**Kick-off: six-axis robot arm for forging shops**

Forging shops still load presses with hand tongs. The work is hot and heavy, and they can't find people for it. We will sell them a floor-standing six-axis industrial robot arm, complete with pedestal and billet tongs, through the integrators who build their cells. Plan for 1,500 a year.

What it must do:

- Carry 60 kg on the tool flange at 2.05 m reach, measured to the wrist centre.
- Turn at 150°/s or more in the three main axes and 200°/s in the wrist.
- Serve every direction around its foot, since furnace, press and conveyor stand differently in each shop.
- Return to a taught position within 0.2 mm.
- Hold a round steel billet upright, 70 mm across, 190 mm long, 5.7 kg, at forging heat. The die centre lies 450 mm inside the press frame, and the wrist stays outside.
- Drop neither arm nor billet when current or air fails.

What it must fit:

- Tool flange to ISO 9409-1-80-6-M8, so that customers can change tools.
- Our present control cabinet, with six servo drives, 400 V three-phase and 24 V.
- Shop air at 6 bar.
- A floor plinth 600 mm square.
- No more than 600 kg in all, for the customers' lifting gear.

The air is full of scale and spray. Wrist, motors and gearboxes must meet IP67. Gear oil must be changeable with the arm in place.

Manufacturing cost should stay under €28,000 without the cabinet.

We have our own machining, paint and assembly halls. Around us are iron, steel and light-metal foundries, forges, sheet-metal and welding shops, gear cutters, heat treaters, extruders, plastics moulders, electronics assemblers, and the usual catalogues for drives, bearings, seals and pneumatics.

**Design reasoning**

**Where the 60 kg goes**

I start with the arm stretched out level, because that pose sizes everything behind the wrist. The shoulder axis sits 175 mm ahead of the waist. The lower arm is 900 mm long, and the wrist centre lies 960 mm along and 175 mm above the elbow, a direct distance of 976 mm. Reach is 175 + 900 + 976 = 2,051 mm.

The flange is 135 mm beyond the wrist centre, and I take the load's centre 50 mm beyond that. At the shoulder the load asks 589 N × 2.06 m = 1,210 N m. The links add about 204 kg × 9.81 × 0.84 m = 1,680 N m, and some 7 kg of valve gear over the elbow adds 70. That makes 2,960 N m. A 22 N m motor through 171:1 gives 3,760 N m before losses, and I rate the joint at 3,130, which its reducer allows.

The elbow needs 589 × 1.16 + 99 × 9.81 × 0.46 = 1,130 N m, against 1,150 rated. Both margins are thin, so weight beyond the elbow decides the materials. Ten kilograms more at 1.8 m would take 177 N m and use up the shoulder's reserve.

The elbow motor could stand at the waist and work through a push rod. That would take 29.5 kg of motor and reducer off the elbow, or 260 N m at the shoulder. But the rod and its bearings would hang in the scale and limit the elbow's swing. I put the drive at the elbow, which then turns through 255°.

The lower arm stands on one side of shoulder and elbow, carried by the reducers' own main bearings. A fork would need a second bearing at each joint and would block the place where the motors lie on their axes.

**Iron up to the elbow, aluminium beyond**

Base, turret and lower arm are ductile iron, and the pedestal is grey iron. An aluminium lower arm would be lighter, but I estimate 227 MPa at the ends of its upper bolt window at the drives' peak torque, still to be tested. That is above the yield of A356-T6, roughly 200 MPa, and below the 320 of the iron. But every hard start and stop brings that peak back, and such iron endures only some 220 MPa of reversed stress, less at a cast edge. Before release the arm must be thickened round that window until a fatigue calculation and test pass it. From the arm housing outward the main castings are A356-T6, with walls of about 10 mm in the housing and 7 mm in the forearm tube.

Welded links would save the patterns. At 1,500 a year the patterns cost little per arm, while each weldment would need cutting, fixturing and stress relief. So the large pieces are cored sand castings, with draft, 3 mm of stock on most machined faces, and openings that support the cores. Both hub faces of the lower arm are cut from one side in one set-up, which keeps shoulder and elbow axes parallel. The wrist covers, rear cover and connector box are thin and go into gravity dies.

**A waist that turns all the way round**

The harness has to pass the waist, so the waist reducer is hollow. Its motor stands 118 mm behind the axis and drives through gears of 22 and 96 teeth, then 35:1, 153:1 in all. A steel tube of 55 mm bore carries six leads. About 1.2 m of free lead takes 180° either way, or 150° a metre.

Two fixed stops cannot allow a full turn, since their own width comes off the 360°. I hang a 32 mm pin in the turret that swings 30° each way against a fixed post, so the waist stops at ±182°. Peak torque puts 3,000 / 0.194 = 15.5 kN on the 36 mm post, about 100 mm above its seat. That bends it to 15,500 × 100 / 4,580 = 340 MPa, of 750 at yield for quenched and tempered 42CrMo4.

With the arm stretched and loaded, the inertia about the waist is near 560 kg m². Peak torque gives 5.4 rad/s² and full speed in 0.6 s. A crash at that speed carries 2.6 kJ, and the post is meant to bend and be replaced. Its tip is tapped for a puller.

**Motors in the wrist, or shafts through the forearm**

All three wrist motors could sit behind the elbow and drive through nested shafts and bevel gears. That keeps motors away from the heat, but it needs costly gears whose play adds up at the tool. The bend and flange motors weigh 3.7 and 1.9 kg and cost under 100 N m at the shoulder. With the cost limit in mind I put them in the wrist.

Only the roll motor stays behind, inside the arm housing. It drives a 45 mm tube through gears of 32 and 64 teeth, and the tube turns a hollow 59:1 reducer at the nose. A 30 mm guard tube inside carries the two wrist leads. In the forearm they form a coil, and 2.45 m of free lead takes 400° of roll at about 165° a metre.

The bend motor lies across the wrist housing. A toothed belt on 30 and 36 teeth takes its drive to a 100:1 reducer in one cheek of the fork. A ball bearing in the far cheek carries the other side on a trunnion, which slides in it, so only the reducer fixes the axis endwise. The flange motor sits straight on its 79:1 reducer.

Cost also decides the motor list. Waist and elbow share one motor, and roll and bend share one 80 mm frame. All six reducers are cycloidal, for low backlash. Motors have brakes and multi-turn encoders.

**Holding a billet inside the press**

The billet hangs 645 mm from the flange axis. The wrist covers stand out 134 mm, so even with the tongs pointing sideways the billet's centre reaches 511 mm past the wrist.

A 50 mm cylinder gives 1,180 N at 6 bar. Through the links each jaw presses with about 530 N. The vees hold by friction: 2 × 530 / cos 30° × 0.2 = 245 N, against 56 N of weight. The other 189 N bear 3.4 g of upward acceleration, and I have yet to calculate whether an emergency stop stays below that. A 15 mm stroke opens the jaw lips to about 49 mm from the centre line, 14 mm clear of the billet. A pilot-operated check valve in the closing port traps the air if supply or hose fails. Bronze shoes guide the crosshead in slots, which keeps side load off the piston rod.

The jaws are bare heat-resisting steel 1.4841, entered in the program as 304 stainless. A hardened steel would gain nothing, because the billet would temper it. A 6 mm laminate pad and a thin stainless centring ring slow the heat on its way to the flange.

With about 15 kg of tongs centred 0.3 m out, the flange axis holds 44 + 36 = 80 N m, of 120 rated.

**Building it and getting back in**

The arm goes up from the pedestal: base, waist reducer, turret, shoulder drive, lower arm. The arm housing is built on a bench. Its gear case slides in from behind with the drive tube attached, and the roll reducer goes on while the tube's end is in view at the open nose. The bare forearm follows, so a straight driver reaches its twelve screws, and the wrist is built on it. It comes apart in reverse and not as one unit, which I accept.

The waist reducer drains through a hose to a cock on the base. The other oil rooms have fill and drain plugs, those of the roll gears behind the rear cover, and the bend and flange reducers are sealed and greased. A lid on the connector box gives access to plugs, terminals and the encoders' backup cell.

**Check against the brief**

- 60 kg at 2.05 m: missed until the lower arm is thickened, since the 227 MPa at its upper bolt window is more than the iron endures. The fatigue calculation has to show where the iron must go and how much of it, and the model still lacks it. The joints' torque is to be tested. The calculation gives 60 kg with the load's centre within 50 mm of the flange, but the elbow has under 2% in hand and the link masses are estimates.
- Speed: met. At 5,000 rpm the shoulder, the slowest main axis, makes 175°/s, and the bend axis, the slowest in the wrist, 250°/s.
- All directions: met by the bare arm. With the tongs' outer hoses fitted it is missed, because their slack suits one cell's program and limits waist, roll and flange. Slack wound round the base would catch on the connector box, so before release the 8 mm air line and the 6 mm bus cable must go up the waist tube, in the gaps between its six leads. Their way in through the full connector box has still to be worked out, and so has their slack over the shoulder, because the harness leaves the turret on the side away from the lower arm. How they bear the twist of 182° either way is to be tested. The model still lacks this routing.
- 0.2 mm repeatability: to be tested.
- Billet and 450 mm depth: met at 511 mm. Jaw life at forging heat is to be tested.
- Power or air failure: brakes and check valve are provided; holding is to be tested.
- Tool flange: met, with six M8 on 80 mm.
- Cabinet and air: air is met, with a 6 bar cylinder. Six 400 V motors and 24 V brakes suit the cabinet's supplies, but it isn't shown that its drives give the shoulder motor 21 A, and 52 A at peak. Their data must be compared before release, and a drive that falls short exchanged.
- Plinth: met, with a foot 532 mm square.
- Mass: met, at about 520 kg including tongs and billet.
- IP67: to be tested on wrist, motors and gearboxes. Base, lower arm and valve box are only shielded and drain. The wrist motors' temperature near the billet needs the same test.
- Oil change in place: met, though for the roll gears the two wrist leads have to be unplugged and the rear cover taken off.
- €28,000: not costed. Suppliers' prices and our own hours must be added up before the design is released. Shared motors, wrist motors without bevel gears, and castings serve it.

design.py (build123d, millimetres) builds the pieces and their assembly, and ends with product, the parts list, where each made piece names the folder of its shop programs. Part 1 of 5:

FILE: design.py
"""Six-axis foundry robot, 60 kg at 2.05 m, on its pedestal, with valve box and billet tongs."""

import functools
import math
from bisect import bisect
from collections import namedtuple
from itertools import accumulate

from build123d import *


# ---- Axes and pose
J2_X, J2_Z = 175, 495
LOWER_L = 900
J4_Z = 175
FORE_L = 960
FLANGE_L = 135
Q2, Q3, Q5, Q6 = 11, 36, 43, -80
RANGES = {"J1": (-180, 180), "J2": (-90, 150), "J3": (-180, 75), "J4": (-400, 400), "J5": (-125, 120), "J6": (-400, 400)}
OVERRUN = 2  # the stops stand this far beyond the ends of a range

# ---- Shop standards
STOCK = 3  # on cast faces that are machined
PLAY = 0.03  # off the diameter of a small pilot
TIGHT = 0.02  # off a hole that a pin or ring is pressed into
LEAD = 0.8  # lead-in of a seat
EDGE_BREAK = 0.4  # on the milled edges that a hand meets; not drawn
DOWEL_SLOT = 2  # the second of two dowels stands in a slot that is this much longer than the dowel is thick
O_RING_LEAD = (1.2, 30)  # lead-in that an O-ring passes, and its angle to the axis; the mouth is 1.2 wider than the ring
PITCH = {3: 0.5, 4: 0.7, 5: 0.8, 6: 1, 8: 1.25, 10: 1.5, 12: 1.75, 16: 2}
CLEAR = {3: 3.4, 4: 4.5, 5: 5.5, 6: 6.6, 8: 9, 10: 11, 12: 13.5, 16: 18}
HEAD = {3: 5.5, 4: 7, 5: 8.5, 6: 10, 8: 13, 10: 16, 12: 18, 16: 24}  # ISO 4762
KEY = {3: 2.5, 4: 3, 5: 4, 6: 5, 8: 6, 10: 8, 12: 10, 16: 14}
BUTTON = {4: (7.6, 2.2, 2.5), 5: (9.5, 2.75, 3), 6: (10.5, 3.3, 4), 8: (14, 4.4, 5)}  # ISO 7380
NUT = {5: (8, 4.7, 6.2), 6: (10, 5.2, 7)}  # ISO 7040: across flats, height of the hexagon and in all
WASHER_T = 1.6  # ISO 7089, M6 and M8
POINT = 140  # of the drills
NOTCH_W, NOTCH_D = 10, 8  # at the zero of J1 to J4 a gauge enters a notch on each side of the joint; on the base it forks the stop post
GAUGE_PIN_D = 8  # a bridge gauge in the tips of the fork meets the tool flange's dowel hole at the zero of J5 and J6


def play(d):
    """What comes off a pilot's diameter; large seats are milled, and scatter more."""
    return max(PLAY, round(d / 1800, 2))


def spread(count, first=0):
    return [first + 360 * k / count for k in range(count)]


def groups(middles, steps):
    return [middle + step for middle in middles for step in steps]


# ---- Bought servo motors, made with the shaft lengths that a robot maker orders: frame, length, flange, pilot, screws, shaft, shoulder, key (width, height over the shaft)
Motor = namedtuple("Motor", "side length flange pilot circle m shaft shaft_l shoulder key rating kg")
MOTORS = {
    "Large": Motor(150, 215, 16, 130, 165, 10, 28, 58, 5, (8, 3), "22 N m 5000 rpm 400 V", 21),
    "Medium": Motor(110, 245, 14, 95, 130, 8, 19, 66, 45, (6, 2.5), "9 N m 5000 rpm 400 V", 12),
    "Small": Motor(80, 135, 12, 60, 90, 5, 14, 34, 20, (5, 2), "3.2 N m 5000 rpm 400 V", 3.6),
    "Bend": Motor(80, 135, 12, 60, 90, 5, 14, 50, 32, (5, 2), "3.2 N m 5000 rpm 400 V, long shaft, rear socket", 3.7),
    "Wrist": Motor(60, 110, 8, 50, 70, 4, 11, 24, 8, (4, 1.5), "1.9 N m 5000 rpm 400 V", 1.9),
}
MOTOR_PILOT_L, ENCODER_CAP_H = 3, 4
SHAFT_THREADS = {"Large": (10, 22), "Medium": (6, 16), "Small": (5, 13), "Bend": (5, 13)}  # DIN 332 D, in the shafts' ends
PLUG_D, PLUG_THREAD, PLUG_OUTLET, LONG_PLUG, SHORT_PLUG = 22, (16, 5), (22, 9), 76, 36  # angled hybrid plugs of J4 to J6

# ---- Bought reducers. z = 0 under the case flange, +z toward the output; (radius, z) pairs; half the section of the main bearings; screws (radius, thread, angles)
Reducer = namedtuple("Reducer", "flange spigot body hub race out pilot case_screws out_screws ratio kind kg")
REDUCERS = {
    "J1": Reducer((168, 20), (130, -22), (140, 59), 112, 7, (148, 78), (106, 84), (157, 10, spread(16, 11.25)), (137, 10, groups((90, 270), range(-45, 46, 15))), 35, "hollow cycloidal reducer 1570 N m", 38),
    "J2": Reducer((162.5, 22), (142, -40), (140, 54), 126, 8, (126, 58), (60, 64), (152, 12, spread(16, 11.25)), (108, 12, groups((90, 210, 330), range(-24, 25, 12))), 171, "cycloidal reducer 3136 N m, oil port in the output", 44),
    "J3": Reducer((122, 18), (97, -36), (97, 42), 84, 6, (84, 46), (40, 52), (110, 10, spread(12, 15)), (68, 10, groups((30, 150, 270), range(-27, 28, 18))), 161, "cycloidal reducer 1225 N m, oil port in the output", 17.5),
    "J4": Reducer((88, 14), (72.5, -50), (72.5, 14), 60, 6, (74, 28), (50, 33), (81, 6, spread(12, 15)), (66, 6, spread(12, 15)), 59, "hollow cycloidal reducer 420 N m, tilting 2000 N m", 10.5),
    "J5": Reducer((75, 26), (60, 0), (60, 48), 49, 4, (49, 60), (49, 60), (68, 6, spread(12)), (39, 6, spread(14)), 100, "sealed cycloidal reducer 268 N m, tilting 1160 N m", 5.8),
    "J6": Reducer((56, 12), (42, -40), (43, 18), 34, 4, (34, 20), (34, 20), (49.5, 5, spread(8, 22.5)), (19, 6, spread(8, 22.5)), 79, "sealed cycloidal reducer 122 N m, tilting 740 N m", 3.8),
}
R1, R2, R3, R4, R5, R6 = REDUCERS.values()

# ---- Pedestal
STAND_H, STAND_R, STAND_WALL, STAND_TOP = 300, 244, 12, 28
STAND_FOOT, STAND_FOOT_T, STAND_PAD, ANCHOR_AT, ANCHOR_D = 266, 22, (72, 4), 222, 22
STAND_HOLE_R, GROUT_HOLES = 130, (246, 125)

# ---- Base
BASE_R, BASE_H, BASE_SIDE_H, BASE_WALL, BASE_DECK = 215, 160, 95, 13, 30
FOOT_R, FOOT_T, FOOT_POCKET_W, FOOT_LUG_W = 192, 35, 60, 88
FOOT_ANGLES = (24, 120, 240, 336)  # the front pair stands either side of the stop post
FOOT_RELIEF_R, FOOT_RELIEF_H, FOOT_RELIEF_W, FOOT_RELIEF_CLEAR = 204, 7, 26, 16  # the rim stands clear of the pedestal, up to this angle from each foot bolt
STOP_POST_D, STOP_POST_SET, STOP_POST_TOP, STOP_BOSS_R, STOP_BOSS_Z = 36, 85, 217, 40, 105
STOP_ROOM_D = 64  # over the boss, for the post to bend in
FOOT_DOWEL_ANGLES = (60, 300)
BASE_FLOOR, FLOOR_HOLE_R, DRAIN_R = (8, 22), 65, 100
TAIL_X, TAIL_W = -232, 260
CALIBRATION_PIN = (-208, 96, 0)
TAIL_HOLE, CONE_HOLE = (-183, -40, BASE_H - 2), (73, -173, 124)  # tapped, for accessories
EARTH_Y = -110
GLAND_Y, GLAND_T, GLAND_SCREWS = 12, 6, (108, 30)  # the plate that grips the harness where it enters the base
COIL_R, COIL_Z = 114, 58  # the harness lies in one loose turn in the base
DRAIN_COCK = (0, BASE_R - 2, 70)

# ---- Connector box
BOX_D, BOX_W, BOX_H, BOX_Z, BOX_WALL, BOX_FLANGE = 98, 252, 146, 84, 5, 7
BOX_X = TAIL_X - BOX_D
BOX_SCREW_Y, BOX_SCREW_Z = 114, 61
BOX_LID, BOX_LID_AT, BOX_LID_T, BOX_LID_SCREWS = (86, 204), (-286, 0, 152), 4, (35, 94)  # a lid on top gives onto the plugs, the terminals and the backup cell
BOX_HATCH, BOX_ROOF = (56, 172), 12  # the opening under it, and the wall that it is cut in
POWER_Y, POWER_CUT, POWER_HOLES = -8, (36, 86), (32, 103)  # 16B rectangular housing
SIGNAL_AT, SIGNAL_D = (-72, 50), 20
MAINS_LEAD_D = 24
BOARD_T, BOARD_BOSS, BOARD_EDGE = 1.6, 8.5, 5
SMB_AT, SMB_SIZE = (62, BOX_Z), (76, 92)
CELL_AT, CELL_RIVET = (22, 4), (6, 23.2, 2.6)  # holder of the backup cell; offsets and size of its rivet holes
BRAKE_AT, BRAKE_SIZE, BUTTON_PITCH = (-72, 102), (70, 48), (16, 14)
KEYPAD, MEMBRANE_T, KEY_GUARD_T, KEY_WELL_D, KEY_GUARD_SCREWS = (50, 48), 1, 4, 11, 19

# ---- Waist gearing
J1_MODULE, J1_PINION, J1_GEAR = 2, 22, 96
MOTOR1_X, MOTOR1_Z = -J1_MODULE * (J1_PINION + J1_GEAR) / 2, 326
GEAR1_Z, GEAR1_W, GEAR1_WEB, GEAR1_BORE, GEAR1_SCREW_R = 260, 18, 12, 80, 50
PINION1_W = 22
TUBE_D, TUBE_BORE, TUBE_FLANGE, TUBE_TOP, TUBE_SCREW_R = 65, 55, (98, 6), 302, 41
SEAL_D, SEAL_W, SEAL_Z = 85, 10, 286
J1_DRAIN_Y = 90

# ---- Turret. Rows: z, x from and to, y from and to, fullness
TURRET_Z, TURRET_FLANGE_T, TURRET_R = BASE_H + R1.out[1], 20, 150
MOTOR1_BOSS_R = 76
SHOULDER_R, SHOULDER_Y, MOTOR2_Y = 173, -50, 45
UPRIGHT = [(268, -58, 112, -74, 84, 2.6), (305, -58, 150, -64, 80, 3), (350, -58, 218, -52, 72, 3.5), (420, -57, 270, -44, 58, 4), (490, -48, 280, -42, 40, 4), (530, -22, 260, -40, 28, 4), (575, 35, 230, -36, 20, 4)]
NECK = [(304, -44, 118, -46, 60, 3), (340, -45, 168, -40, 58, 3.5), (385, -44, 150, -34, 50, 3.5), (430, -42, 110, -30, 40, 3.5), (490, -33, 80, -27, 25, 3.5)]
NECK_WINDOW = (0, 74, 366)
HARNESS = {"J1 power": (-17, -5, 11), "J1 signal": (-16, 10, 6), "J2 power": (16.5, -3, 15), "J2 signal": (15, 13, 6), "upper power": (0, -15, 14), "upper signal": (0, 12, 14)}  # x, y, diameter in the waist
J1_PLUG = (-52, 78, 300)
J2_PLUG_R = 96
DAMPER_L, DAMPER_PIN_HEAD = 55, (44, 4)
DAMPER_PIN_D, DAMPER_PIN_SET = 36, 60  # the pin stands this deep in its lug
J2_STOP_R, J2_STOP_Y, J2_STOP_LEAD = (180, 246), -88, 21  # the faces of the ledge and of a block in front lie on radii, this many degrees ahead of the lower arm's axis
LEDGE_FOOT, LEDGE_HOLE = [(-24, 280), (74, 280)], (-33, 390)
FRONT_STOP_X, FRONT_STOP_BACK = 112, (-48, 30, 350)  # the block's rear; y from and to, and top, of what ties it to the shoulder
STOP_PAD_X, STOP_PAD = (-219, -150), [(66, 275), (42, 318), (0, 319)]  # half widths and heights of its gable
STOP_X, STOP_PIVOT_Z, STOP_D, STOP_ENDS, STOP_SWING = -194, 290, 32, (-120, 13), 30  # the waist's swinging stop pin
STOP_BUFFER, STOP_HEAD = (48, 40), (38, 4)  # a sleeve on the pin, and the head under it
STOP_AXLE, STOP_SLOT_Z = (12, 50), (TURRET_Z, 268, 310)  # the slot narrows upward in a step

# ---- Lower arm. Rows: z, half width, inner y, outer y
ARM_Y2, ARM_Y3 = SHOULDER_Y - R2.out[1], -138
HUB2_R, HUB2_Y, HUB2_PLATE = 152, -203, 28
HUB3_R, HUB3_Y, HUB3_PLATE = 101, -195, 24
BEAM = [(10, 118, -116, -184), (80, 116, -106, -194), (170, 108, -93, -200), (280, 102, -88, -203), (420, 97, -95, -205), (560, 91, -112, -207), (700, 86, -127, -206), (800, 85, -131, -200), (880, 82, -142, -193)]
BEAM_WALL, BEAM_FULL, BEAM_RIDGE = 12, 3, 7
CORE_NECK = [(LOWER_L - 100, 46, -135, -200), (LOWER_L - 70, 40, -138, -196)]  # the hollow narrows below the elbow, so the upper window's ends lie in solid iron
KIDNEY2_W, KIDNEY3_W = 44, 32
WINDOW2, WINDOW3 = (92, 128, 64), (LOWER_L - 65, 88, 44)  # z, width, height
J2_DAMPER, J2_DAMPER_R, J2_DAMPER_Y = (70, 50, 35), 207, -92  # one lies on each flank of a lug on the inner face: along the radius, along the blow, high
J2_DAMPER_SCREWS, J2_DAMPER_SEAT = (22, 14), 25
J2_LUG, J2_LUG_Y = [(46, 176, 246), (0, 174, 248)], -58  # rows of half width, z from and to
J2_LUG_PAD = [(88, 220, 232), (61, 159, 247), (0, 157, 250)]
HARNESS_WINDOWS = (325, 642)
HARNESS_WINDOW = (56, 130)
WINDOW_GROMMET_Y, WINDOW_GROMMET_T, HARNESS_X = (-87, -122), 24, 9
WINDOW_LEADS = [((0, -4, 3), (HARNESS_X, 0, 0)), ((7, 7, 3), (0, 0, HARNESS_X))]  # in each grommet: the leads' way, and how they lie off its middle
CLAMP_SEATS = [(185, -197), (495, -203), (750, -200)]  # z, y
LIFT_HOLES = [(-55, -189, 200), (-52, -195, 490), (60, -191, 630)]
HUB2_PLUG, HUB3_PLUG = (0, -168, -108), (12, -190, LOWER_L + 26)
OIL_WAY_D, OIL_PORTS = 8, {"J2": (HUB2_PLUG[0], HUB2_PLUG[2], 0), "J3": (HUB3_PLUG[0], HUB3_PLUG[2] - LOWER_L, 0)}  # the ways from these plugs run on through the reducers' outputs

# ---- Arm housing
ELBOW_Y, ELBOW_R, ELBOW_FAR, MOTOR3_Y, MOTOR3_WELL_R = ARM_Y3 + R3.out[1], 126, 84, 30, 98
HOUSE_REAR, HOUSE_FRONT, HOUSE_HALF, HOUSE_Z0, HOUSE_Z1, HOUSE_WALL = -105, 112, 90, 60, 304, 10
BELL_X, BELL_R, NOSE_X, NOSE_R = 106, 126, 400, 90
J3_DAMPER_R, J3_DAMPER_Y, J3_DAMPER_D, J3_LUG_R = 160, -118, 76, 32
BELL_HOLE = (213, -106, 140)
BELL_BLEND = 12  # where the bell meets the box
J3_PLUG_R = 72
BULKHEAD_X, BULKHEAD_SEAL, INPUT4_SEAL = (328, 343), (62, 80, 10), (30, 42, 6)  # a wall in the bell, and a seal on and one in the reducer's input, shut the roll reducer's oil room
J4_PLUG = (352, 64, 78)  # fill and drain of that room: x, y, and how far over and under the axis
SADDLE_SCREWS, SADDLE_SCREW_Z, SADDLE_Y = (-73, 64), 266, 93
JUNCTION_AT, JUNCTION_SIZE = (-8, 153), (84, 72, 82)
LEAD_PLUGS = {"Trunk": (30, 46, 23, 8), "Slim": (15, 36, 12, 6)}  # straight plugs: across, long, thread and its length. A slim one passes the guard tube beside the other wrist lead
JUNCTION_SOCKETS = {  # the plug, the face that it goes into, y and z
    "upper power": ("Trunk", "-X", 152, 138), "upper signal": ("Trunk", "-X", 112, 138), "J5": ("Slim", "-X", 118, 174), "J6": ("Slim", "-X", 152, 174),
    "J3 power": ("Trunk", "+X", 152, 138), "J3 signal": ("Slim", "+X", 152, 174), "J4": ("Slim", "+X", 118, 174),
}
ELBOW_CLAMP_AT, ELBOW_CLAMP_Y = (-118, 22), (-35, 50)  # two clamps hold the upper leads across the back of the barrel
CABLE_GUIDE_R, CABLE_GUIDE_T, CABLE_GUIDE_ARC = 166, 3, (245, 355)  # under four screws of the elbow reducer; it keeps those leads on the reducer's rim
PLUG_WAY_D = 30  # through the far wall and the saddle

# ---- Roll gearing and rear cover
J4_MODULE, J4_PINION, J4_GEAR = 1.5, 32, 64
MOTOR4_Z = J4_Z + J4_MODULE * (J4_PINION + J4_GEAR) / 2
CASE_X, CASE_FLOOR, CASE_HALF, CASE_Z0, CASE_Z1 = -143, -124, 88, 64, 300
GEAR4_X, GEAR4_W, PINION4_W = -126, 13, 15
BEARING4 = (55, 72, 9)  # 61811
CASE_SEAL, GEAR_SEAL, LID_SEAL, LID_BUSH = (60, 75, 8), (30, 52, 7), (30, 42, 6), (30, 34, 5)  # they shut the gears' oil bath
RETAINER_R, RETAINER_ANGLES = 43, (20, 160, 235, 305)
DRIVE_D, DRIVE_BORE, DRIVE_X, DRIVE_FLOAT = 45, 35, (-131, 372), 2
DRIVE_SEAT_D, DRIVE_SEAT_L = 44.8, (36, 46)
DRIVE_KEY = (8, 5, 20)
DRIVE_KEY_X = (-114, 357)
GUARD_D, GUARD_BORE, GUARD_X = 30, 26, (-156, NOSE_X + R4.pilot[1])
GUARD_TRACK = (29.9, 30)  # hardened and ground where the seals and the bush run
LID_T, LID_HALF, LID_Z, LID_PLUGS = 12, 66, (110, 292), [(36, 222), (-38, 131)]
COVER_X, COVER_TOP, COVER_WALL, COVER_SEAT, COVER_NOTCH = -188, 232, 4.5, 6, 11
COVER_RECESS, COVER_RECESS_Z = (-163, -68), (142, 176)  # x and y of its floor
GROMMET_AT, GROMMET_D, WRIST_LEAD_D, WRIST_LEAD_Z = (-168, 160), 24, 8, 5

# ---- Forearm and wrist
TUBE_X0, TUBE_X1, FORE_R, FORE_WALL, FORE_FLANGE_T = NOSE_X + R4.out[1], 668, 58, 7, 14
WRIST_SCREW_R, WRIST_PLATE, WRIST_WAY_D = 42, 14, 60
FORE_COIL_X, FORE_COIL_R, FORE_COIL_TURNS = (500, 606), 39, 6.5  # of the wrist leads
FORE_GROMMET_X, FORE_LEAD_Z = (TUBE_X1 - 16, TUBE_X1 - 1), 18
FORK_X, FORK_REAR_H, FORK_R, FORK_Y, FORK_GAP, CROTCH_X = 716, 60, 95, 80, 58, 836
FLARE = [(TUBE_X1 - STOCK, 59, 59, 2), (685, 63, 59, 2.1), (705, 75, 59, 2.6), (722, 81, 58, 3.4), (745, 81, 56, 3.6)]  # x, half width, half height, fullness
MOTOR5_X, MOTOR5_Y, MOTOR5_PAD_D = 780, -69, 100
PULLEY_PITCH, MOTOR_PULLEY, REDUCER_PULLEY, BELT_Y, BELT_W = 5, 30, 36, -108, 15
INPUT5_SHOULDER, INPUT5_L, CASE5_SEAT, OUTPUT5_SEAT = 7, 20, 9, 12  # from the back of the bend reducer
CAP_H, CAP_DOME, CAP_RAMP, CAP_WALL, CAP_SEAT = 50, 54, 28, 4.5, 8
CAP_SCREWS = [(x, side * z) for x, z in ((727, 30), (852, 66), (1016, 66)) for side in (1, -1)]
PLATE_SIZE, PLATE_T, PLATE_SCREWS = (110, 138), 2, (40, 61)
BEARING5, BEARING5_Y, TRUNNION_SEAL = (65, 85, 10), 77, (65, 85, 8)  # 61813, and the shoulder behind it
TILT_R, TILT_Y, TILT_NOSE, TILT_NOSE_R = 76, 54, 92, 58
TILT_ROOM, TILT_WALL, MOTOR6_X = 33, 9, TILT_NOSE + R6.spigot[1]
TRUNNION_BORE, TRUNNION_PILOT, TRUNNION_LIP, TRUNNION_FLOAT, TRUNNION_SCREW_R = 26, 34, 4, 1, 23.5
TOOL_D, TOOL_RECESS, TOOL_CIRCLE, TOOL_T = 100, (50, 7), 80, FLANGE_L - TILT_NOSE - R6.out[1]  # ISO 9409-1-80-6-M8

# ---- Valve box
SADDLE_X, SADDLE_Z, SADDLE_T = (-134, 84), (193, 330), 3
VALVE_BOX_X, VALVE_BOX, SHEET_T, SKIRT = -3, (298, 182, 130), 1.5, 22
VALVE_AT, MODULE_AT = (-20, -38), (-20, 42)
ELBOW_FITTINGS = [(116, -70), (116, -42), (116, 60)]

# ---- Tongs: z = 0 on the tool flange, x toward the billet
PAD_T, BRACKET_T, BRACKET_HALF, BRACKET_REAR = 6, 18, 65, -55
CENTRING_BORE, CENTRING_SET = 44, 5  # the ring that centres the tongs in the flange's recess
POST_X0, POST_X1, POST_Z, BLOCK_X = 98, 120, -195, 168
BRACKET_HOLE = (86, -BRACKET_HALF, -83)
TONG_Z, TONG_GAP, TONG_PLATE_T, TONG_PLATE_X, PLATE_FIXING_X = -90, 68, 12, (122, 436), 146
CYLINDER_SIDE, CYLINDER_L, CYLINDER_BORE, CYLINDER_HOLES, ROD_D, ROD_THREAD = 64, 75, 50, 46.5, 16, 22  # ISO 21287
PORT_THREAD, PORT_PITCH, PORT_DEPTH = 9.728, 0.907, 6  # G1/8 of ISO 228-1, the port that ISO 21287 gives this bore
CYLINDER_STROKE, STROKE, ROD_NUT_T = 30, 15, 6  # the jaws meet the billet at half the stroke
CROSS_PIN, TAIL_PIN, PIVOT = (304, 15), (322, 54), (412, 40)
CROSS_X, JAW_T, LINK_T, LINK_W, PIN_D, PIVOT_D, PIVOT_COLLAR = 272, 20, 6, 22, 10, 16, 28
BUSH_WALL, END_PLAY, TOOL_CLAMP_X, POST_SPIGOT, PORT_Z = 1, 0.4, 200, 4, 8
GUIDE_SLOT_X, GUIDE_W, GUIDE_PLAY = (227, 369), 20, 0.08  # a slot in each plate guides the crosshead
SHOE_X, SHOE_FOOT_X, SHOE_H, SHOE_STEP, SHOE_SEAT, SHOE_SCREWS = (282, 346), 319, 35, 14, 21, (326, 339)  # a shoe stands on its nose and reaches back over the link pins
BILLET_X, BILLET_D, BILLET_Z = 645, 70, (-225, -35)

# ---- Frames of the links
BASE = TURRET = Pos(0, 0, STAND_H)
LOWER = TURRET * Pos(J2_X, 0, J2_Z) * Rot(0, Q2, 0)
UPPER = LOWER * Pos(0, 0, LOWER_L) * Rot(0, Q3, 0)
FORE = UPPER * Pos(0, 0, J4_Z)
TILT = FORE * Pos(FORE_L, 0, 0) * Rot(0, Q5, 0)
TONGS = TILT * Pos(FLANGE_L, 0, 0) * Rot(0, -90, 0) * Rot(0, 0, Q6)


# ==== Shapes
WAYS = {"+X": (1, 0, 0), "-X": (-1, 0, 0), "+Y": (0, 1, 0), "-Y": (0, -1, 0), "+Z": (0, 0, 1), "-Z": (0, 0, -1)}
ON_FLOOR = (Align.CENTER, Align.CENTER, Align.MIN)


def facing(way, at=(0, 0, 0)):
    return Plane(at, x_dir=(0, 1, 0) if way[1] == "X" else (1, 0, 0), z_dir=WAYS[way])


def polar(radius, angle):
    return radius * math.cos(math.radians(angle)), radius * math.sin(math.radians(angle))


def ring(axis, centre, radius, angles):
    """Points on a circle about an axis."""
    flat = [polar(radius, angle) for angle in angles]
    return [tuple(Vector(centre) + Vector({"X": (0, u, v), "Y": (u, 0, v), "Z": (u, v, 0)}[axis])) for u, v in flat]


def circle_of(screws, axis, centre):
    return ring(axis, centre, screws[0], screws[2])


def motor_screws(size, axis, centre):
    return ring(axis, centre, MOTORS[size].circle / 2, spread(4, 45))


def outline(corners):
    """A sketch through corners (x, y) or (x, y, radius); a negative radius is a chamfer."""
    with BuildSketch() as sketch:
        Polygon(*[corner[:2] for corner in corners], align=None)
        for x, y, *radius in corners:
            if radius and radius[0]:
                vertex = sketch.vertices().sort_by_distance((x, y, 0))[0]
                fillet(vertex, radius[0]) if radius[0] > 0 else chamfer(vertex, -radius[0])
    return sketch.sketch


def oblong(x0, x1, y0, y1, radius=0):
    return outline([(x0, y0, radius), (x1, y0, radius), (x1, y1, radius), (x0, y1, radius)])


def kidney(radius, start, end, width):
    with BuildSketch() as sketch:
        SlotArc(Edge.make_circle(radius, start_angle=start, end_angle=end), width)
    return sketch.sketch


def turned(profile, axis="Z", centre=(0, 0, 0)):
    """A body of revolution from corners (radius, place along the axis)."""
    with BuildPart() as part:
        revolve(Plane.XZ * outline(profile), Axis.Z)
    return facing("+" + axis, centre) * part.part


def sleeve(bore, d, start, end, axis="Z", centre=(0, 0, 0)):
    return turned([(bore / 2, start), (d / 2, start), (d / 2, end), (bore / 2, end)], axis, centre)


def slab(sketch, way, start, end):
    """A sketch drawn out along a way."""
    with BuildPart() as part:
        extrude(facing(way).offset(start) * sketch, end - start, dir=WAYS[way])
    return part.part


def drafted(way, levels, radius=0):
    """A straight-sided loft through (height along the way, sketch), its far edge rounded."""
    with BuildPart() as part:
        loft([facing(way).offset(height) * sketch for height, sketch in levels], ruled=True)
        if radius:
            fillet(part.faces().sort_by(Axis((0, 0, 0), WAYS[way]))[-1].edges(), radius)
    return part.part


def mirrored(levels):
    """Levels that run in to 0, and their likes on the other side."""
    return [(-height, sketch) for height, sketch in levels] + levels[-2::-1]


def block(x0, x1, y0, y1, z0, z1):
    return Solid.make_box(x1 - x0, y1 - y0, z1 - z0, Plane((x0, y0, z0)))


def section(x, y0, y1, z0, z1, n, slope):
    """An outline across X, widest at z = 0, where the mould parts. n: 2 an ellipse, 4 nearly square."""
    y, half, edges = (y0 + y1) / 2, (y1 - y0) / 2, []
    for high in (z1, z0):
        lean = slope * abs(high)
        turns = [k * math.pi / 400 for k in range(401)]
        rise = [abs(math.sin(t)) ** (2 / n) if 0 < k < 400 else 0 for k, t in enumerate(turns)]
        fine = [Vector(x, y + (half - lean * r) * math.copysign(abs(math.cos(t)) ** (2 / n), math.cos(t)), high * r) for t, r in zip(turns, rise)]
        run = [0, *accumulate((b - a).length for a, b in zip(fine, fine[1:]))]
        spots = [(bisect(run, s := run[-1] * k / 12) - 1, s) for k in range(1, 12)]
        points = [fine[0], *(fine[i] + (fine[i + 1] - fine[i]) * ((s - run[i]) / (run[i + 1] - run[i])) for i, s in spots), fine[-1]]
        ways = [Vector(0, -lean, way * high).normalized() * (run[-1] / 12) for way in (1, -1)]
        edges.append(Edge.make_spline(points, ways, parameters=list(range(13)), scale=False))
    return Wire(edges)


def even(rows, count):
    """Rows at even steps, on curves that pass through the given ones without overshoot."""
    steps = [math.hypot(b[0] - a[0], max(abs(v - u) for u, v in zip(a[1:5], b[1:5]))) for a, b in zip(rows, rows[1:])]
    rates = [[(v - u) / h for u, v in zip(a, b)] for a, b, h in zip(rows, rows[1:], steps)]
    slopes = [rates[0], *([2 * p * q / (p + q) if p * q > 0 else 0 for p, q in zip(a, b)] for a, b in zip(rates, rates[1:])), rates[-1]]
    for i in range(count):
        s, k = i * sum(steps) / (count - 1), 0
        while k < len(steps) - 1 and s > steps[k]:
            s, k = s - steps[k], k + 1
        t, h = s / steps[k], steps[k]
        yield [(1 + 2 * t) * (1 - t) ** 2 * a + t * (1 - t) ** 2 * h * p + t * t * (3 - 2 * t) * b + t * t * (t - 1) * h * q for a, b, p, q in zip(rows[k], rows[k + 1], slopes[k], slopes[k + 1])]


def sculpted(rows, along, pull, draft=2):
    """A smooth solid through rows (along, across from and to, pull from and to, fullness)."""
    at = Plane((0, 0, 0), x_dir=WAYS[along], z_dir=WAYS[pull])
    return Solid.make_loft([at * section(*row, math.tan(math.radians(draft))) for row in even(rows, 2 * len(rows))])


def gear_outline(module, count):
    """Involute teeth of 20 degrees, one of them on +x."""
    pitch = module * count / 2
    base, tip, root = pitch * math.cos(math.radians(20)), pitch + module, pitch - 1.25 * module

    def half(r):
        roll = lambda a: math.tan(a) - a
        thick = (math.pi * module / 2 - backlash(module)) / (2 * pitch)
        return math.degrees(thick + roll(math.radians(20)) - roll(math.acos(min(base / r, 1))))

    foot = root + 0.2 * module
    flank = [(r, half(r)) for r in (foot, (foot + pitch) / 2, pitch, (pitch + tip) / 2, tip)]
    heel = min(half(foot) + math.degrees(0.2 * module / root), 170 / count)
    with BuildLine() as tooth:
        Line(polar(root, -heel), polar(foot, -half(foot)))
        Spline(*[polar(r, -h) for r, h in flank])
        ThreePointArc(polar(tip, -half(tip)), (tip, 0), polar(tip, half(tip)))
        Spline(*[polar(r, h) for r, h in flank[::-1]])
        Polyline(polar(foot, half(foot)), polar(root, heel), polar(root, 360 / count - heel))
    return Face(Wire([edge.rotate(Axis.Z, angle) for angle in spread(count) for edge in tooth.edges()]))


def backlash(module):
    return 0.04 * module


# ==== Machined features. Each cuts the part being built, from the side that `way` names, and is noted for the piece's programs.
FEATURES, _open = {}, []


def piece(make):
    """Builds a piece once and keeps the list of its machined features."""

    @functools.cache
    @functools.wraps(make)
    def built(*sizes):
        _open.append([])
        part = make(*sizes)
        FEATURES[built, sizes] = _open.pop()
        return part

    return built


def features(make, *sizes):
    make(*sizes)
    return FEATURES[make, sizes]


def cut(kind, what, way, points, tool, **sizes):
    _open[-1].append(dict(kind=kind, what=what, way=way, points=points, **sizes))
    add([facing(way, point) * tool for point in points], mode=Mode.SUBTRACT)


def face(what, way, at, size, inner=0, stock=2 * STOCK):
    """A flat face that stands free: round (a diameter, open inside `inner`) or oblong (two sides)."""
    tool = slab(oblong(-size[0] / 2, size[0] / 2, -size[1] / 2, size[1] / 2), "+Z", 0, 3 * stock) if isinstance(size, tuple) else sleeve(0, size, 0, 3 * stock)
    cut("face", what, way, [at], tool, size=size, inner=inner, stock=stock)


def seat(what, way, points, d, stock=2 * STOCK, inner=0):
    """A round face sunk into what stands around it; the points lie on it."""
    cut("seat", what, way, points, sleeve(0, d, 0, stock), d=d, stock=stock, inner=inner)


def lead_depth(lead, slope):
    return lead / math.tan(math.radians(slope))


def bore(what, way, at, d, depth, cored=0, lead=LEAD, slope=45):
    """A bore of H7 with its lead-in."""
    mouth = [(d / 2, -lead_depth(lead, slope)), (d / 2 + lead, 0)] if lead else [(d / 2, 0)]
    cut("bore", what, way, [at], turned([(0, -depth), (d / 2, -depth), *mouth, (0, 0)]), d=d, depth=depth, cored=cored, lead=lead, slope=slope)


def lead_in(what, way, at, d, lead):
    """The mouth of a bore that is cut from the other side."""
    cut("lead_in", what, way, [at], turned([(0, -lead), (d / 2, -lead), (d / 2 + lead, 0), (0, 0)]), d=d, lead=lead)


def pocket(what, way, at, sketch, stock, solid=True):
    """A milled pocket; `at` lies on its floor."""
    cut("pocket", what, way, [at], slab(sketch, "+Z", 0, stock), sketch=sketch, stock=stock, solid=solid)


def gauge_notch(way, at, turn=0, length=30):
    """A notch across the edge of a machined face; `at` is its middle, on that face."""
    pocket("gauge notch", way, tuple(Vector(at) - Vector(WAYS[way]) * NOTCH_D), Rot(0, 0, turn) * slot(length, NOTCH_W), NOTCH_D)


def drill_point(d, depth):
    return [(0, -depth - d / 2 / math.tan(math.radians(POINT / 2))), (d / 2, -depth)]


def drilled(what, way, points, d, depth):
    cut("drill", what, way, points, turned([*drill_point(d, depth), (d / 2, 0), (0, 0)]), d=d, depth=depth)


def reamed(what, way, points, d, depth, spare=1):
    """Holes of H7, drilled 0.3 under, and deeper by `spare`."""
    step = [(d / 2 - 0.15, -depth)] if spare else []
    cut("ream", what, way, points, turned([*drill_point(d - 0.3, depth + spare), *step, (d / 2, -depth), (d / 2, 0), (0, 0)]), d=d, depth=depth, spare=spare)


def dowelled(way, points, d, depth):
    """A reamed hole places the piece, and a slot that points at it only clocks it, so the dowels' distance may scatter."""
    first, second = points[0], Vector(points[1])
    line = facing(way, first).to_local_coords(second)
    reamed("dowel hole", way, [first], d, depth)
    pocket("dowel slot", way, tuple(second - Vector(WAYS[way]) * depth), Rot(0, 0, math.degrees(math.atan2(line.Y, line.X))) * slot(d + DOWEL_SLOT, d + PLAY), depth)


def tapped(what, way, points, m, depth, pitch=None):
    """Threads at their major diameter, drilled two pitches deeper."""
    pitch = pitch or PITCH[m]
    core = round((m - pitch) * 20) / 20
    profile = [*drill_point(core, depth + 2 * pitch), (core / 2, -depth), (m / 2, -depth), (m / 2, 0), (0, 0)]
    cut("tap", what, way, points, turned(profile), d=m, depth=depth, pitch=pitch, core=core)


def back_face(what, way, at, d, stock, hole):
    """A face that looks away from the tool, reached through a hole."""
    cut("back", what, way, [at], sleeve(0, d, -stock, 0), d=d, stock=stock, hole=hole)


# ==== Hole patterns, each at a given place along its axis
def foot_bolts(z):
    return ring("Z", (0, 0, z), FOOT_R, FOOT_ANGLES)


def foot_dowels(z):
    return ring("Z", (0, 0, z), FOOT_R, FOOT_DOWEL_ANGLES)


def corners_x(x, centre, dy, dz):
    return [(x, centre[0] + i * dy, centre[1] + k * dz) for i in (1, -1) for k in (1, -1)]


def corners_z(z, centre, dx, dy):
    return [(centre[0] + i * dx, centre[1] + k * dy, z) for i in (1, -1) for k in (1, -1)]


def anchors(z):
    return corners_z(z, (0, 0), ANCHOR_AT, ANCHOR_AT)


def grout_holes(z):
    return corners_z(z, (0, 0), *GROUT_HOLES) + corners_z(z, (0, 0), *GROUT_HOLES[::-1])


def drains(z):
    return ring("Z", (0, 0, z), DRAIN_R, spread(12, 15))


def box_screws(x):
    return corners_x(x, (0, BOX_Z), BOX_SCREW_Y, BOX_SCREW_Z)


def box_lid_screws(z):
    return [(side * BOX_LID_SCREWS[0], k * BOX_LID_SCREWS[1], z) for side in (1, -1) for k in (1, 0, -1)]


def board_screws(x):
    return [p for at, (w, h) in ((SMB_AT, SMB_SIZE), (BRAKE_AT, BRAKE_SIZE)) for p in corners_x(x, at, w / 2 - BOARD_EDGE, h / 2 - BOARD_EDGE)]


def power_screws(x):
    return corners_x(x, (POWER_Y, BOX_Z), POWER_HOLES[0] / 2, POWER_HOLES[1] / 2)


def gland_screws(x):
    return corners_x(x, (0, BOX_Z), *GLAND_SCREWS)


def key_guard_screws(x):
    return [(x, BRAKE_AT[0], BRAKE_AT[1] + side * KEY_GUARD_SCREWS) for side in (1, -1)]


BUTTONS = [(i * BUTTON_PITCH[0], k * BUTTON_PITCH[1] / 2) for k in (1, -1) for i in (-1, 0, 1)]


def tube_screws(z):
    return ring("Z", (0, 0, z), TUBE_SCREW_R, spread(4, 45))


def gear1_screws(z):
    return ring("Z", (0, 0, z), GEAR1_SCREW_R, spread(8, 22.5))


def j2_stop_face(end):
    """Inner and outer corner of the turret's stop for the rear (0) or the front (1) end of the range."""
    angle = 90 - RANGES["J2"][end] + (J2_STOP_LEAD + OVERRUN) * (-1 if end else 1)
    return [(J2_X + x, J2_Z + z) for x, z in (polar(r, angle) for r in J2_STOP_R)]


def j2_damper(side):
    """The middle of a damper's seat on the lower arm: x along the radius, z toward the turret."""
    return Rot(0, side * J2_STOP_LEAD, 0) * Plane((-side * J2_DAMPER[1] / 2, J2_DAMPER_Y, J2_DAMPER_R), x_dir=(0, 0, side), z_dir=(0, 1, 0)).location


def damper_screws(z):
    return [(side * J2_DAMPER_SCREWS[0], -J2_DAMPER_SCREWS[1], z) for side in (1, -1)]


def j3_damper(y):
    """It stands in the middle of the arc that the lower arm never enters, and serves both ends of the range."""
    return ring("Y", (0, y, 0), J3_DAMPER_R, (90 + sum(RANGES["J3"]) / 2,))[0]


J2_PLUGS = ring("Y", (J2_X, MOTOR2_Y, J2_Z), J2_PLUG_R, (90, 270))
J3_PLUGS = ring("Y", (0, MOTOR3_Y, 0), J3_PLUG_R, (90, 270))
J4_PLUGS = [(J4_PLUG[0], J4_PLUG[1], J4_Z + side * J4_PLUG[2]) for side in (1, -1)]
J4_SOCKET_X = HOUSE_REAR + MOTORS["Small"].length - 26
REDUCER5_Y = -FORK_Y - R5.flange[1]


def stop_slot(z):
    """What the stop pin sweeps at this height."""
    swing = math.radians(STOP_SWING)
    return Rot(0, 0, 90) * slot(2 * (STOP_PIVOT_Z - z) * math.tan(swing) + STOP_D / math.cos(swing), STOP_D + 1)


def case_screws(x):
    return corners_x(x, (0, 195), 74, 58)


def case_dowels(x):
    return [(x, 74, 195), (x, -74, 215)]


def retainers(x):
    return ring("X", (x, 0, J4_Z), RETAINER_R, RETAINER_ANGLES)


def lid_screws(x):
    return corners_x(x, (0, 200), 59, 72)


def cover_screws(x):
    return [(x, side * y, z) for y, z in ((77, 88), (77, 276)) for side in (1, -1)]


def saddle_screws(y):
    return [(x, y, SADDLE_SCREW_Z) for x in SADDLE_SCREWS]


def junction_screws(y):
    return [(JUNCTION_AT[0] + side * (JUNCTION_SIZE[0] / 2 - 8), y, JUNCTION_AT[1]) for side in (1, -1)]


def junction_socket(lead):
    """The way that it looks, and its middle."""
    _, way, y, z = JUNCTION_SOCKETS[lead]
    return way, (JUNCTION_AT[0] + WAYS[way][0] * (JUNCTION_SIZE[0] / 2 - 15), y, z)


def elbow_clamps():
    return [(ELBOW_CLAMP_AT[0], y, ELBOW_CLAMP_AT[1]) for y in ELBOW_CLAMP_Y]


CABLE_GUIDE_SCREWS = [angle for angle in R3.case_screws[2] if CABLE_GUIDE_ARC[0] < angle < CABLE_GUIDE_ARC[1]]


def wrist_screws(x):
    return ring("X", (x, 0, 0), WRIST_SCREW_R, spread(8, 22.5))


def wrist_dowels(x):
    return ring("X", (x, 0, 0), WRIST_SCREW_R, (0, 180))


def cap_screws(y):
    return [(x, y, z) for x, z in CAP_SCREWS]


def trunnion_screws(y):
    return ring("Y", (0, y, 0), TRUNNION_SCREW_R, spread(4, 45))


def tool_screws(z):
    return ring("Z", (0, 0, z), TOOL_CIRCLE / 2, spread(6))


def tool_dowel(z):
    return ring("Z", (0, 0, z), TOOL_CIRCLE / 2, (30,))


def valve_box_screws(z):
    return corners_z(z, (sum(SADDLE_X) / 2, 0), 92, 68)


def device_screws(z):
    return [(x + side * 50, y, z) for x, y in (VALVE_AT, MODULE_AT) for side in (1, -1)]


def lid_fixings(y):
    return [(VALVE_BOX_X + side * 110, y, SADDLE_Z[1] + VALVE_BOX[2] - 13) for side in (1, -1)]


def plate_screws(z):
    return corners_z(z, (PLATE_FIXING_X, 0), 11, 44)


def plate_dowels(z):
    return [(PLATE_FIXING_X, side * 54, z) for side in (1, -1)]


def cylinder_screws(x):
    return corners_x(x, (0, TONG_Z), CYLINDER_HOLES / 2, CYLINDER_HOLES / 2)


def shoe_screws(z):
    return [(x, 0, z) for x in SHOE_SCREWS]


def pivots(z):
    return [(PIVOT[0], side * PIVOT[1], z) for side in (1, -1)]


# ==== Castings: a skin with its machining stock, the room that the cores leave, then the machined features
@functools.cache
def pedestal_skin():
    low, foot, (pad, rise) = STAND_PAD[1] - STAND_H, STAND_FOOT_T - STAND_H, STAND_PAD
    plate = lambda half: oblong(-half, half, -half, half, 44)
    with BuildPart() as part:
        add(drafted("+Z", [(low, plate(STAND_FOOT)), (foot, plate(STAND_FOOT - 1))], 4))
        add(turned([(0, low), (STAND_R + 13, low), (STAND_R + 13, foot), (STAND_R + 5, foot, 6), (STAND_R, STOCK), (0, STOCK)]))
        add([turned([(0, -rise - STOCK), (pad / 2, -rise - STOCK), (pad / 2 + 2, 0), (0, 0)], "Z", at) for at in anchors(low)])
    return part.part


@functools.cache
def pedestal_room():
    inner = STAND_R - STAND_WALL
    return turned([(0, -STAND_H - 30), (inner + 2, -STAND_H - 30), (inner + 5, -STAND_H), (inner, -STAND_TOP, 12), (STAND_HOLE_R, -STAND_TOP, 4), (STAND_HOLE_R - 2, 30), (0, 30)])


@piece
def make_pedestal():
    with BuildPart() as part:
        add(pedestal_skin())
        add(pedestal_room(), mode=Mode.SUBTRACT)
        drilled("grout holes", "+Z", grout_holes(STAND_FOOT_T - STAND_H), 9, STAND_FOOT_T)
        for at in anchors(-STAND_H):
            face("foot pad", "-Z", at, STAND_PAD[0] + 6, stock=STOCK)
        drilled("anchors", "-Z", anchors(-STAND_H), ANCHOR_D, STAND_FOOT_T + 1)
        face("top face", "+Z", (0, 0, 0), 2 * STAND_R + 6, 2 * STAND_HOLE_R - 10, STOCK)
        tapped("foot bolts", "+Z", foot_bolts(0), 16, STAND_TOP + 5)
        reamed("dowels", "+Z", foot_dowels(0), 12 - TIGHT, 15)
    return part.part


def base_drum(grow):
    return turned([(0, -STOCK), (BASE_R + grow, -STOCK), (BASE_R + grow - 3, BASE_SIDE_H + grow, 30), (R1.flange[0] + 6, BASE_H - 10 + grow), (R1.flange[0] + 3, BASE_H + STOCK), (0, BASE_H + STOCK)])


@functools.cache
def base_skin():
    lug, well, inner = FOOT_LUG_W / 2, FOOT_POCKET_W / 2, FOOT_R - 19
    with BuildPart() as part:
        add(base_drum(0))
        rib = base_drum(6) & drafted("+Z", [(-STOCK, oblong(inner + 3, 240, -lug - 3, lug + 3)), (BASE_H, oblong(inner + 6, 240, -lug + 3, lug - 3))])
        add([Rot(0, 0, angle) * rib for angle in FOOT_ANGLES])
        add(drafted("+Z", [(-STOCK, oblong(TAIL_X - 6, -100, -TAIL_W / 2 - 3, TAIL_W / 2 + 3)), (BASE_H - 2, oblong(TAIL_X - STOCK, -100, -TAIL_W / 2, TAIL_W / 2))], 2.5))
        add(turned([(0, BASE_H - 10), (18, BASE_H - 10), (16, BASE_H + STOCK, 2), (0, BASE_H + STOCK)], "Z", CALIBRATION_PIN))
        add(turned([(0, -STOCK), (STOP_BOSS_R + 3, -STOCK), (STOP_BOSS_R, STOP_BOSS_Z + STOCK, 3), (0, STOP_BOSS_Z + STOCK)], "Z", (-STOP_X, 0, 0)))
        hollow = drafted("-Z", [(-BASE_H - 9, oblong(inner - 3, 260, -well - 4, well + 4, 20)), (-FOOT_T - STOCK, oblong(inner, 260, -well, well, 18))], 3)
        add([Rot(0, 0, angle) * hollow for angle in FOOT_ANGLES], mode=Mode.SUBTRACT)
    return part.part


@functools.cache
def base_room():
    inner, deck, seat_r, (low, high) = BASE_R - BASE_WALL, BASE_H - BASE_DECK, R1.spigot[0] - STOCK, BASE_FLOOR
    with BuildPart() as part:
        add(turned([(0, -35), (166, -35), (168, low, 4), (FLOOR_HOLE_R, low, 4), (FLOOR_HOLE_R, high, 4), (inner - 1, high, 8), (inner - 3, BASE_SIDE_H - 5, 20), (172, deck, 10), (seat_r, deck, 3), (seat_r, BASE_H + 6), (seat_r - 3, BASE_H + 35), (0, BASE_H + 35)]))
        boss = slab(oblong(FOOT_R - 34, 260, -FOOT_LUG_W / 2 - 2, FOOT_LUG_W / 2 + 2, 25), "+Z", -40, BASE_H)
        add([Rot(0, 0, angle) * boss for angle in FOOT_ANGLES], mode=Mode.SUBTRACT)
        add(sleeve(0, 2 * STOP_BOSS_R, -40, BASE_H, "Z", (-STOP_X, 0, 0)), mode=Mode.SUBTRACT)
        add(slab(oblong(-BOX_SCREW_Y + 16, BOX_SCREW_Y - 16, high + 2, deck - 2, 14), "+X", TAIL_X - 40, -120))
    return part.part

@piece
def make_base():
    with BuildPart() as part:
        add(base_skin())
        add(base_room(), mode=Mode.SUBTRACT)
        drilled("drains", "+Z", drains(BASE_FLOOR[1]), 9, BASE_FLOOR[1] - BASE_FLOOR[0] + 1)
        face("foot", "-Z", (0, 0, 0), 546, 300, STOCK)
        for start, end in (FOOT_ANGLES[:2], FOOT_ANGLES[2:]):
            relief = kidney(FOOT_RELIEF_R + FOOT_RELIEF_W / 2, start + FOOT_RELIEF_CLEAR, end - FOOT_RELIEF_CLEAR, FOOT_RELIEF_W)
            pocket("foot relief", "-Z", (0, 0, FOOT_RELIEF_H), relief, FOOT_RELIEF_H)
        dowelled("-Z", foot_dowels(0), 12, 16)
        drilled("foot bolts", "-Z", foot_bolts(0), CLEAR[16], FOOT_T + STOCK + 1)
        seat("reducer face", "+Z", [(0, 0, BASE_H)], 2 * R1.flange[0] + 16, STOCK + 1, 2 * (R1.spigot[0] - STOCK))
        bore("reducer seat", "+Z", (0, 0, BASE_H), 2 * R1.spigot[0], BASE_DECK + 1, 2 * (R1.spigot[0] - STOCK), *O_RING_LEAD)
        tapped("reducer screws", "+Z", circle_of(R1.case_screws, "Z", (0, 0, BASE_H)), 10, 18)
        face("calibration boss", "+Z", (*CALIBRATION_PIN[:2], BASE_H), 40, stock=STOCK)
        reamed("calibration pin", "+Z", [(*CALIBRATION_PIN[:2], BASE_H)], 16 - TIGHT, 18)
        seat("stop boss", "+Z", [(-STOP_X, 0, STOP_BOSS_Z)], STOP_ROOM_D, BASE_H - STOP_BOSS_Z)
        bore("stop post", "+Z", (-STOP_X, 0, STOP_BOSS_Z), STOP_POST_D, STOP_POST_SET)
        seat("bolt seats", "+Z", foot_bolts(FOOT_T), 32, STOCK + 1)
        seat("accessory seat", "+Z", [CONE_HOLE], 16, 24)
        tapped("accessory screws", "+Z", [TAIL_HOLE, CONE_HOLE], 6, 10)
        face("box face", "-X", (TAIL_X, 0, BASE_H / 2), (TAIL_W + 20, BASE_H + 10))
        tapped("box and earth screws", "-X", [*box_screws(TAIL_X), (TAIL_X, EARTH_Y, BOX_Z)], 6, 15)
        tapped("gland plate screws", "-X", gland_screws(TAIL_X), 6, 16)
        tapped("drain cock", "+Y", [DRAIN_COCK], 16, BASE_WALL + 6, 1.5)
    return part.part


def box_outline(inset, notch, roof=0):
    """The connector box seen from behind, its corners sunk for the screws; `roof` lowers its top."""
    w, h, y, z = BOX_W / 2 - inset, BOX_H / 2 - inset, BOX_SCREW_Y - notch, BOX_SCREW_Z - notch
    side = [(y, roof - h, 3), (y, -z, notch - 2 - roof), (w, -z, 3), (w, z, 3), (y, z, notch - 2), (y, h, 3)]
    return outline([(a, b - BOX_Z, r) for a, b, r in side + [(-a, b, r) for a, b, r in side[::-1]]])


@functools.cache
def connector_box_skin():
    w, h = BOX_W / 2, BOX_H / 2
    with BuildPart() as part:
        add(drafted("-X", [(-TAIL_X - STOCK, oblong(-w - 1, w + 1, -h - 1 - BOX_Z, h + 1 - BOX_Z, 10)), (-TAIL_X + BOX_FLANGE + 1, oblong(-w - 0.5, w + 0.5, -h - 0.5 - BOX_Z, h + 0.5 - BOX_Z, 10))]))
        add(drafted("-X", [(-TAIL_X + 2, box_outline(0, 9)), (-BOX_X + STOCK, box_outline(2.5, 11.5))]))
        floor, roof = -BOX_X - BOX_WALL - 1, BOX_ROOF - BOX_WALL
        add(drafted("-X", [(-TAIL_X - STOCK, box_outline(BOX_WALL, 9 + BOX_WALL, roof)), (floor, box_outline(BOX_WALL + 2.5, 11.5 + BOX_WALL, roof))]), mode=Mode.SUBTRACT)
        boss = turned([(0, -2), (6, -2), (5, BOARD_BOSS + 1), (0, BOARD_BOSS + 1)], "X")
        add([Pos(point) * boss for point in board_screws(BOX_X + BOX_WALL)])
    return part.part


@piece
def make_connector_box():
    boards = BOX_X + BOX_WALL + BOARD_BOSS
    with BuildPart() as part:
        add(connector_box_skin())
        face("rim", "+X", (TAIL_X, 0, BOX_Z), (BOX_W + 12, BOX_H + 12), stock=STOCK)
        seat("board bosses", "+X", board_screws(boards), 12, 2)
        tapped("board screws", "+X", board_screws(boards), 3, 7.5)
        face("connector face", "-X", (BOX_X, 0, BOX_Z), (BOX_W + 12, BOX_H + 12), stock=STOCK)
        seat("screw seats", "-X", box_screws(TAIL_X - BOX_FLANGE), 12, 2)
        drilled("box screws", "-X", box_screws(TAIL_X - BOX_FLANGE), CLEAR[6], BOX_FLANGE + 1)
        w, h = POWER_CUT
        pocket("power socket", "-X", (BOX_X + BOX_WALL + 2, POWER_Y, BOX_Z), oblong(-w / 2, w / 2, -h / 2, h / 2, 5), BOX_WALL + 2)
        tapped("power socket screws", "-X", power_screws(BOX_X), 4, BOX_WALL + 3)
        tapped("signal socket", "-X", [(BOX_X, *SIGNAL_AT)], SIGNAL_D, BOX_WALL + 5, 1.5)
        tapped("key guard screws", "-X", key_guard_screws(BOX_X), 4, BOX_WALL + 3)
        drilled("brake buttons", "-X", [(BOX_X, BRAKE_AT[0] + y, BRAKE_AT[1] + z) for y, z in BUTTONS], 9, BOX_WALL + 2)
        (x, _, top), (length, width), (w, h) = BOX_LID_AT, BOX_LID, BOX_HATCH
        pocket("lid face", "+Z", BOX_LID_AT, oblong(-length / 2 - 14, length / 2 + 1, -width / 2 - 16, width / 2 + 16, 11), 6)
        pocket("hatch", "+Z", (x, 0, top - BOX_ROOF), oblong(-w / 2, w / 2, -h / 2, h / 2, 11), BOX_ROOF)
        tapped("lid screws", "+Z", [(x + dx, y, z) for dx, y, z in box_lid_screws(top)], 4, BOX_ROOF - 1)
    return part.part


@functools.cache
def turret_skin():
    low, top, near = TURRET_Z - STOCK, TURRET_Z + TURRET_FLANGE_T, SHOULDER_Y - STOCK
    with BuildPart() as part:
        add(Rot(0, 0, 100) * turned([(0, low), (TURRET_R, low), (TURRET_R, top + 1, 3), (126, top + 4, 3), (118, 298, 24), (70, 322, 40), (0, 326)]))
        boss = turned([(0, TURRET_Z + 1), (58, TURRET_Z + 6, 10), (MOTOR1_BOSS_R, TURRET_Z + 22, 10), (MOTOR1_BOSS_R, MOTOR1_Z + 10), (0, MOTOR1_Z + 10)], "Z", (MOTOR1_X, 0, 0))
        add(boss & slab(outline([(-100, 0), (100, 0), (100, MOTOR1_Z + 2), (0, MOTOR1_Z + 4), (-100, MOTOR1_Z + 2)]), "+X", 2 * MOTOR1_X, 0))
        add(sculpted(UPRIGHT, "+Z", "+Y"))
        add(turned([(0, near), (SHOULDER_R - 2, near), (SHOULDER_R, 0), (SHOULDER_R - 2, 26, 16), (120, 38, 10), (114, MOTOR2_Y + STOCK), (0, MOTOR2_Y + STOCK)], "Y", (J2_X, 0, J2_Z)))
        inner, outer = j2_stop_face(1)
        for corners in (LEDGE_FOOT + j2_stop_face(0), [(FRONT_STOP_X, outer[1]), outer, inner, (FRONT_STOP_X, inner[1])]):
            stop = outline([(*corner, 4) for corner in corners])
            add(drafted("-Y", [(0, Sketch([Face(stop.wire().offset_2d(2))])), (-J2_STOP_Y, stop)], 2))
        back = lambda inset: oblong(FRONT_STOP_X - 20 + inset, outer[0] + 4 - inset, outer[1] - 4 + inset, FRONT_STOP_BACK[2] - inset, 6)
        add(drafted("-Y", [(-FRONT_STOP_BACK[1], back(1)), (0, back(0)), (-FRONT_STOP_BACK[0], back(1.5))]))
        add(turned([(0, 0), (40, 0), (37, NECK_WINDOW[1] + STOCK), (0, NECK_WINDOW[1] + STOCK)], "Y", (NECK_WINDOW[0], 0, NECK_WINDOW[2])))
        pad = [(half, oblong(STOP_PAD_X[0] + half / 40, STOP_PAD_X[1] + 10, low - 1.5 + half / 40, height, 3)) for half, height in STOP_PAD]
        add(drafted("-Y", mirrored(pad)))
    return part.part


@functools.cache
def turret_rooms():
    """The gear chamber with the cable way above it, and the shoulder's oil chamber."""
    chamber, spigot, pilot = R1.pilot[0] - STOCK, R2.spigot[0] - STOCK, MOTORS["Large"].pilot / 2 - STOCK
    way = TUBE_BORE / 2 - STOCK
    with BuildPart() as waist:
        add(sculpted(NECK, "+Z", "+Y"))
        add(turned([(0, -70), (SHOULDER_R - 5, -70), (SHOULDER_R - 5, -10), (134, 24), (134, 70), (0, 70)], "Y", (J2_X, 0, J2_Z)), mode=Mode.SUBTRACT)
        add(turned([(0, 20), (way, 20), (way, 85), (way - 3, 115), (0, 115)], "Y", (NECK_WINDOW[0], 0, NECK_WINDOW[2])))
        add(Rot(0, 0, 100) * turned([(0, TURRET_Z - 40), (chamber, TURRET_Z - 40), (chamber, SEAL_Z, 5), (TUBE_D / 2 + 3, SEAL_Z), (TUBE_D / 2 + 3, 318), (0, 318)]))
        motor = MOTORS["Medium"].pilot / 2 - STOCK
        add(turned([(0, TURRET_Z + 9), (30, TURRET_Z + 9, 5), (30, 296, 5), (motor, 312, 5), (motor, MOTOR1_Z + 40), (0, MOTOR1_Z + 40)], "Z", (MOTOR1_X, 0, 0)))
    shoulder = turned([(0, -90), (spigot - 3, -90), (spigot, -58), (spigot, -8, 4), (116, 16, 10), (pilot, 16, 4), (pilot, 52), (pilot - 3, 85), (0, 85)], "Y", (J2_X, 0, J2_Z))
    return waist.part, shoulder


@piece
def make_turret():
    top, j2 = TURRET_Z + TURRET_FLANGE_T, (J2_X, SHOULDER_Y, J2_Z)
    motor1, motor2 = (MOTOR1_X, 0, MOTOR1_Z), (J2_X, MOTOR2_Y, J2_Z)
    with BuildPart() as part:
        add(turret_skin())
        add(turret_rooms(), mode=Mode.SUBTRACT)
        seat("waist face", "-Z", [(0, 0, TURRET_Z)], 2 * TURRET_R + 8, 8, 2 * (R1.pilot[0] - STOCK))
        bore("waist pilot", "-Z", (0, 0, TURRET_Z), 2 * R1.pilot[0], 8, 2 * (R1.pilot[0] - STOCK))
        bore("seal seat", "-Z", (0, 0, SEAL_Z), SEAL_D, SEAL_W, TUBE_D + 6)
        drilled("waist screws", "-Z", circle_of(R1.out_screws, "Z", (0, 0, TURRET_Z)), CLEAR[10], TURRET_FLANGE_T + 1)
        face("stop pad", "-Z", (sum(STOP_PAD_X) / 2, 0, TURRET_Z), (STOP_PAD_X[1] - STOP_PAD_X[0] + 20, 2 * STOP_PAD[0][0] + 10), stock=STOCK)
        for low, high in zip(STOP_SLOT_Z, STOP_SLOT_Z[1:]):
            pocket("stop pin slot", "-Z", (STOP_X, 0, high), stop_slot(low), high - low)
        gauge_notch("-Z", (TURRET_R + 5, 0, TURRET_Z))
        reamed("stop pin axle", "-X", [(STOP_PAD_X[0], 0, STOP_PIVOT_Z)], STOP_AXLE[0] - TIGHT, STOP_AXLE[1] + 2, 0)
        face("waist motor face", "+Z", (MOTOR1_X - 13, 0, MOTOR1_Z), (140, 2 * MOTOR1_BOSS_R + 10), stock=STOCK)
        bore("waist motor pilot", "+Z", motor1, MOTORS["Medium"].pilot, 6, MOTORS["Medium"].pilot - 2 * STOCK)
        tapped("waist motor screws", "+Z", motor_screws("Medium", "Z", motor1), 8, 19)
        seat("screw seats", "+Z", circle_of(R1.out_screws, "Z", (0, 0, top)), 18, 8)
        seat("oil plug seat", "+Z", [J1_PLUG], 18, 18)
        tapped("oil plug", "+Z", [J1_PLUG], 10, 18, 1)
        seat("reducer face", "-Y", [j2], 2 * SHOULDER_R + 4, 8, 2 * (R2.spigot[0] - STOCK))
        bore("reducer seat", "-Y", j2, 2 * R2.spigot[0], -R2.spigot[1] + 1, 2 * (R2.spigot[0] - STOCK), *O_RING_LEAD)
        tapped("reducer screws", "-Y", circle_of(R2.case_screws, "Y", j2), 12, 27)
        gauge_notch("-Y", (J2_X + SHOULDER_R + 3, SHOULDER_Y, J2_Z))
        tapped("accessory screw", "-Y", [(LEDGE_HOLE[0], J2_STOP_Y, LEDGE_HOLE[1])], 8, 14)
        seat("shoulder motor face", "+Y", [motor2], 236, 26, MOTORS["Large"].pilot - 2 * STOCK)
        bore("shoulder motor pilot", "+Y", motor2, MOTORS["Large"].pilot, 6, MOTORS["Large"].pilot - 2 * STOCK)
        tapped("shoulder motor screws", "+Y", motor_screws("Large", "Y", motor2), 10, 17)
        tapped("oil plugs", "+Y", J2_PLUGS, 10, 32, 1)
        seat("harness boss", "+Y", [NECK_WINDOW], 78, STOCK + 1, TUBE_BORE - 2 * STOCK)
        bore("harness way", "+Y", NECK_WINDOW, TUBE_BORE, 36, TUBE_BORE - 2 * STOCK)
    return part.part


def beam_rows(rows, wall=0):
    return [(z, -inner + wall, -outer - wall, wall - half, half - wall, BEAM_FULL) for z, half, inner, outer in rows]
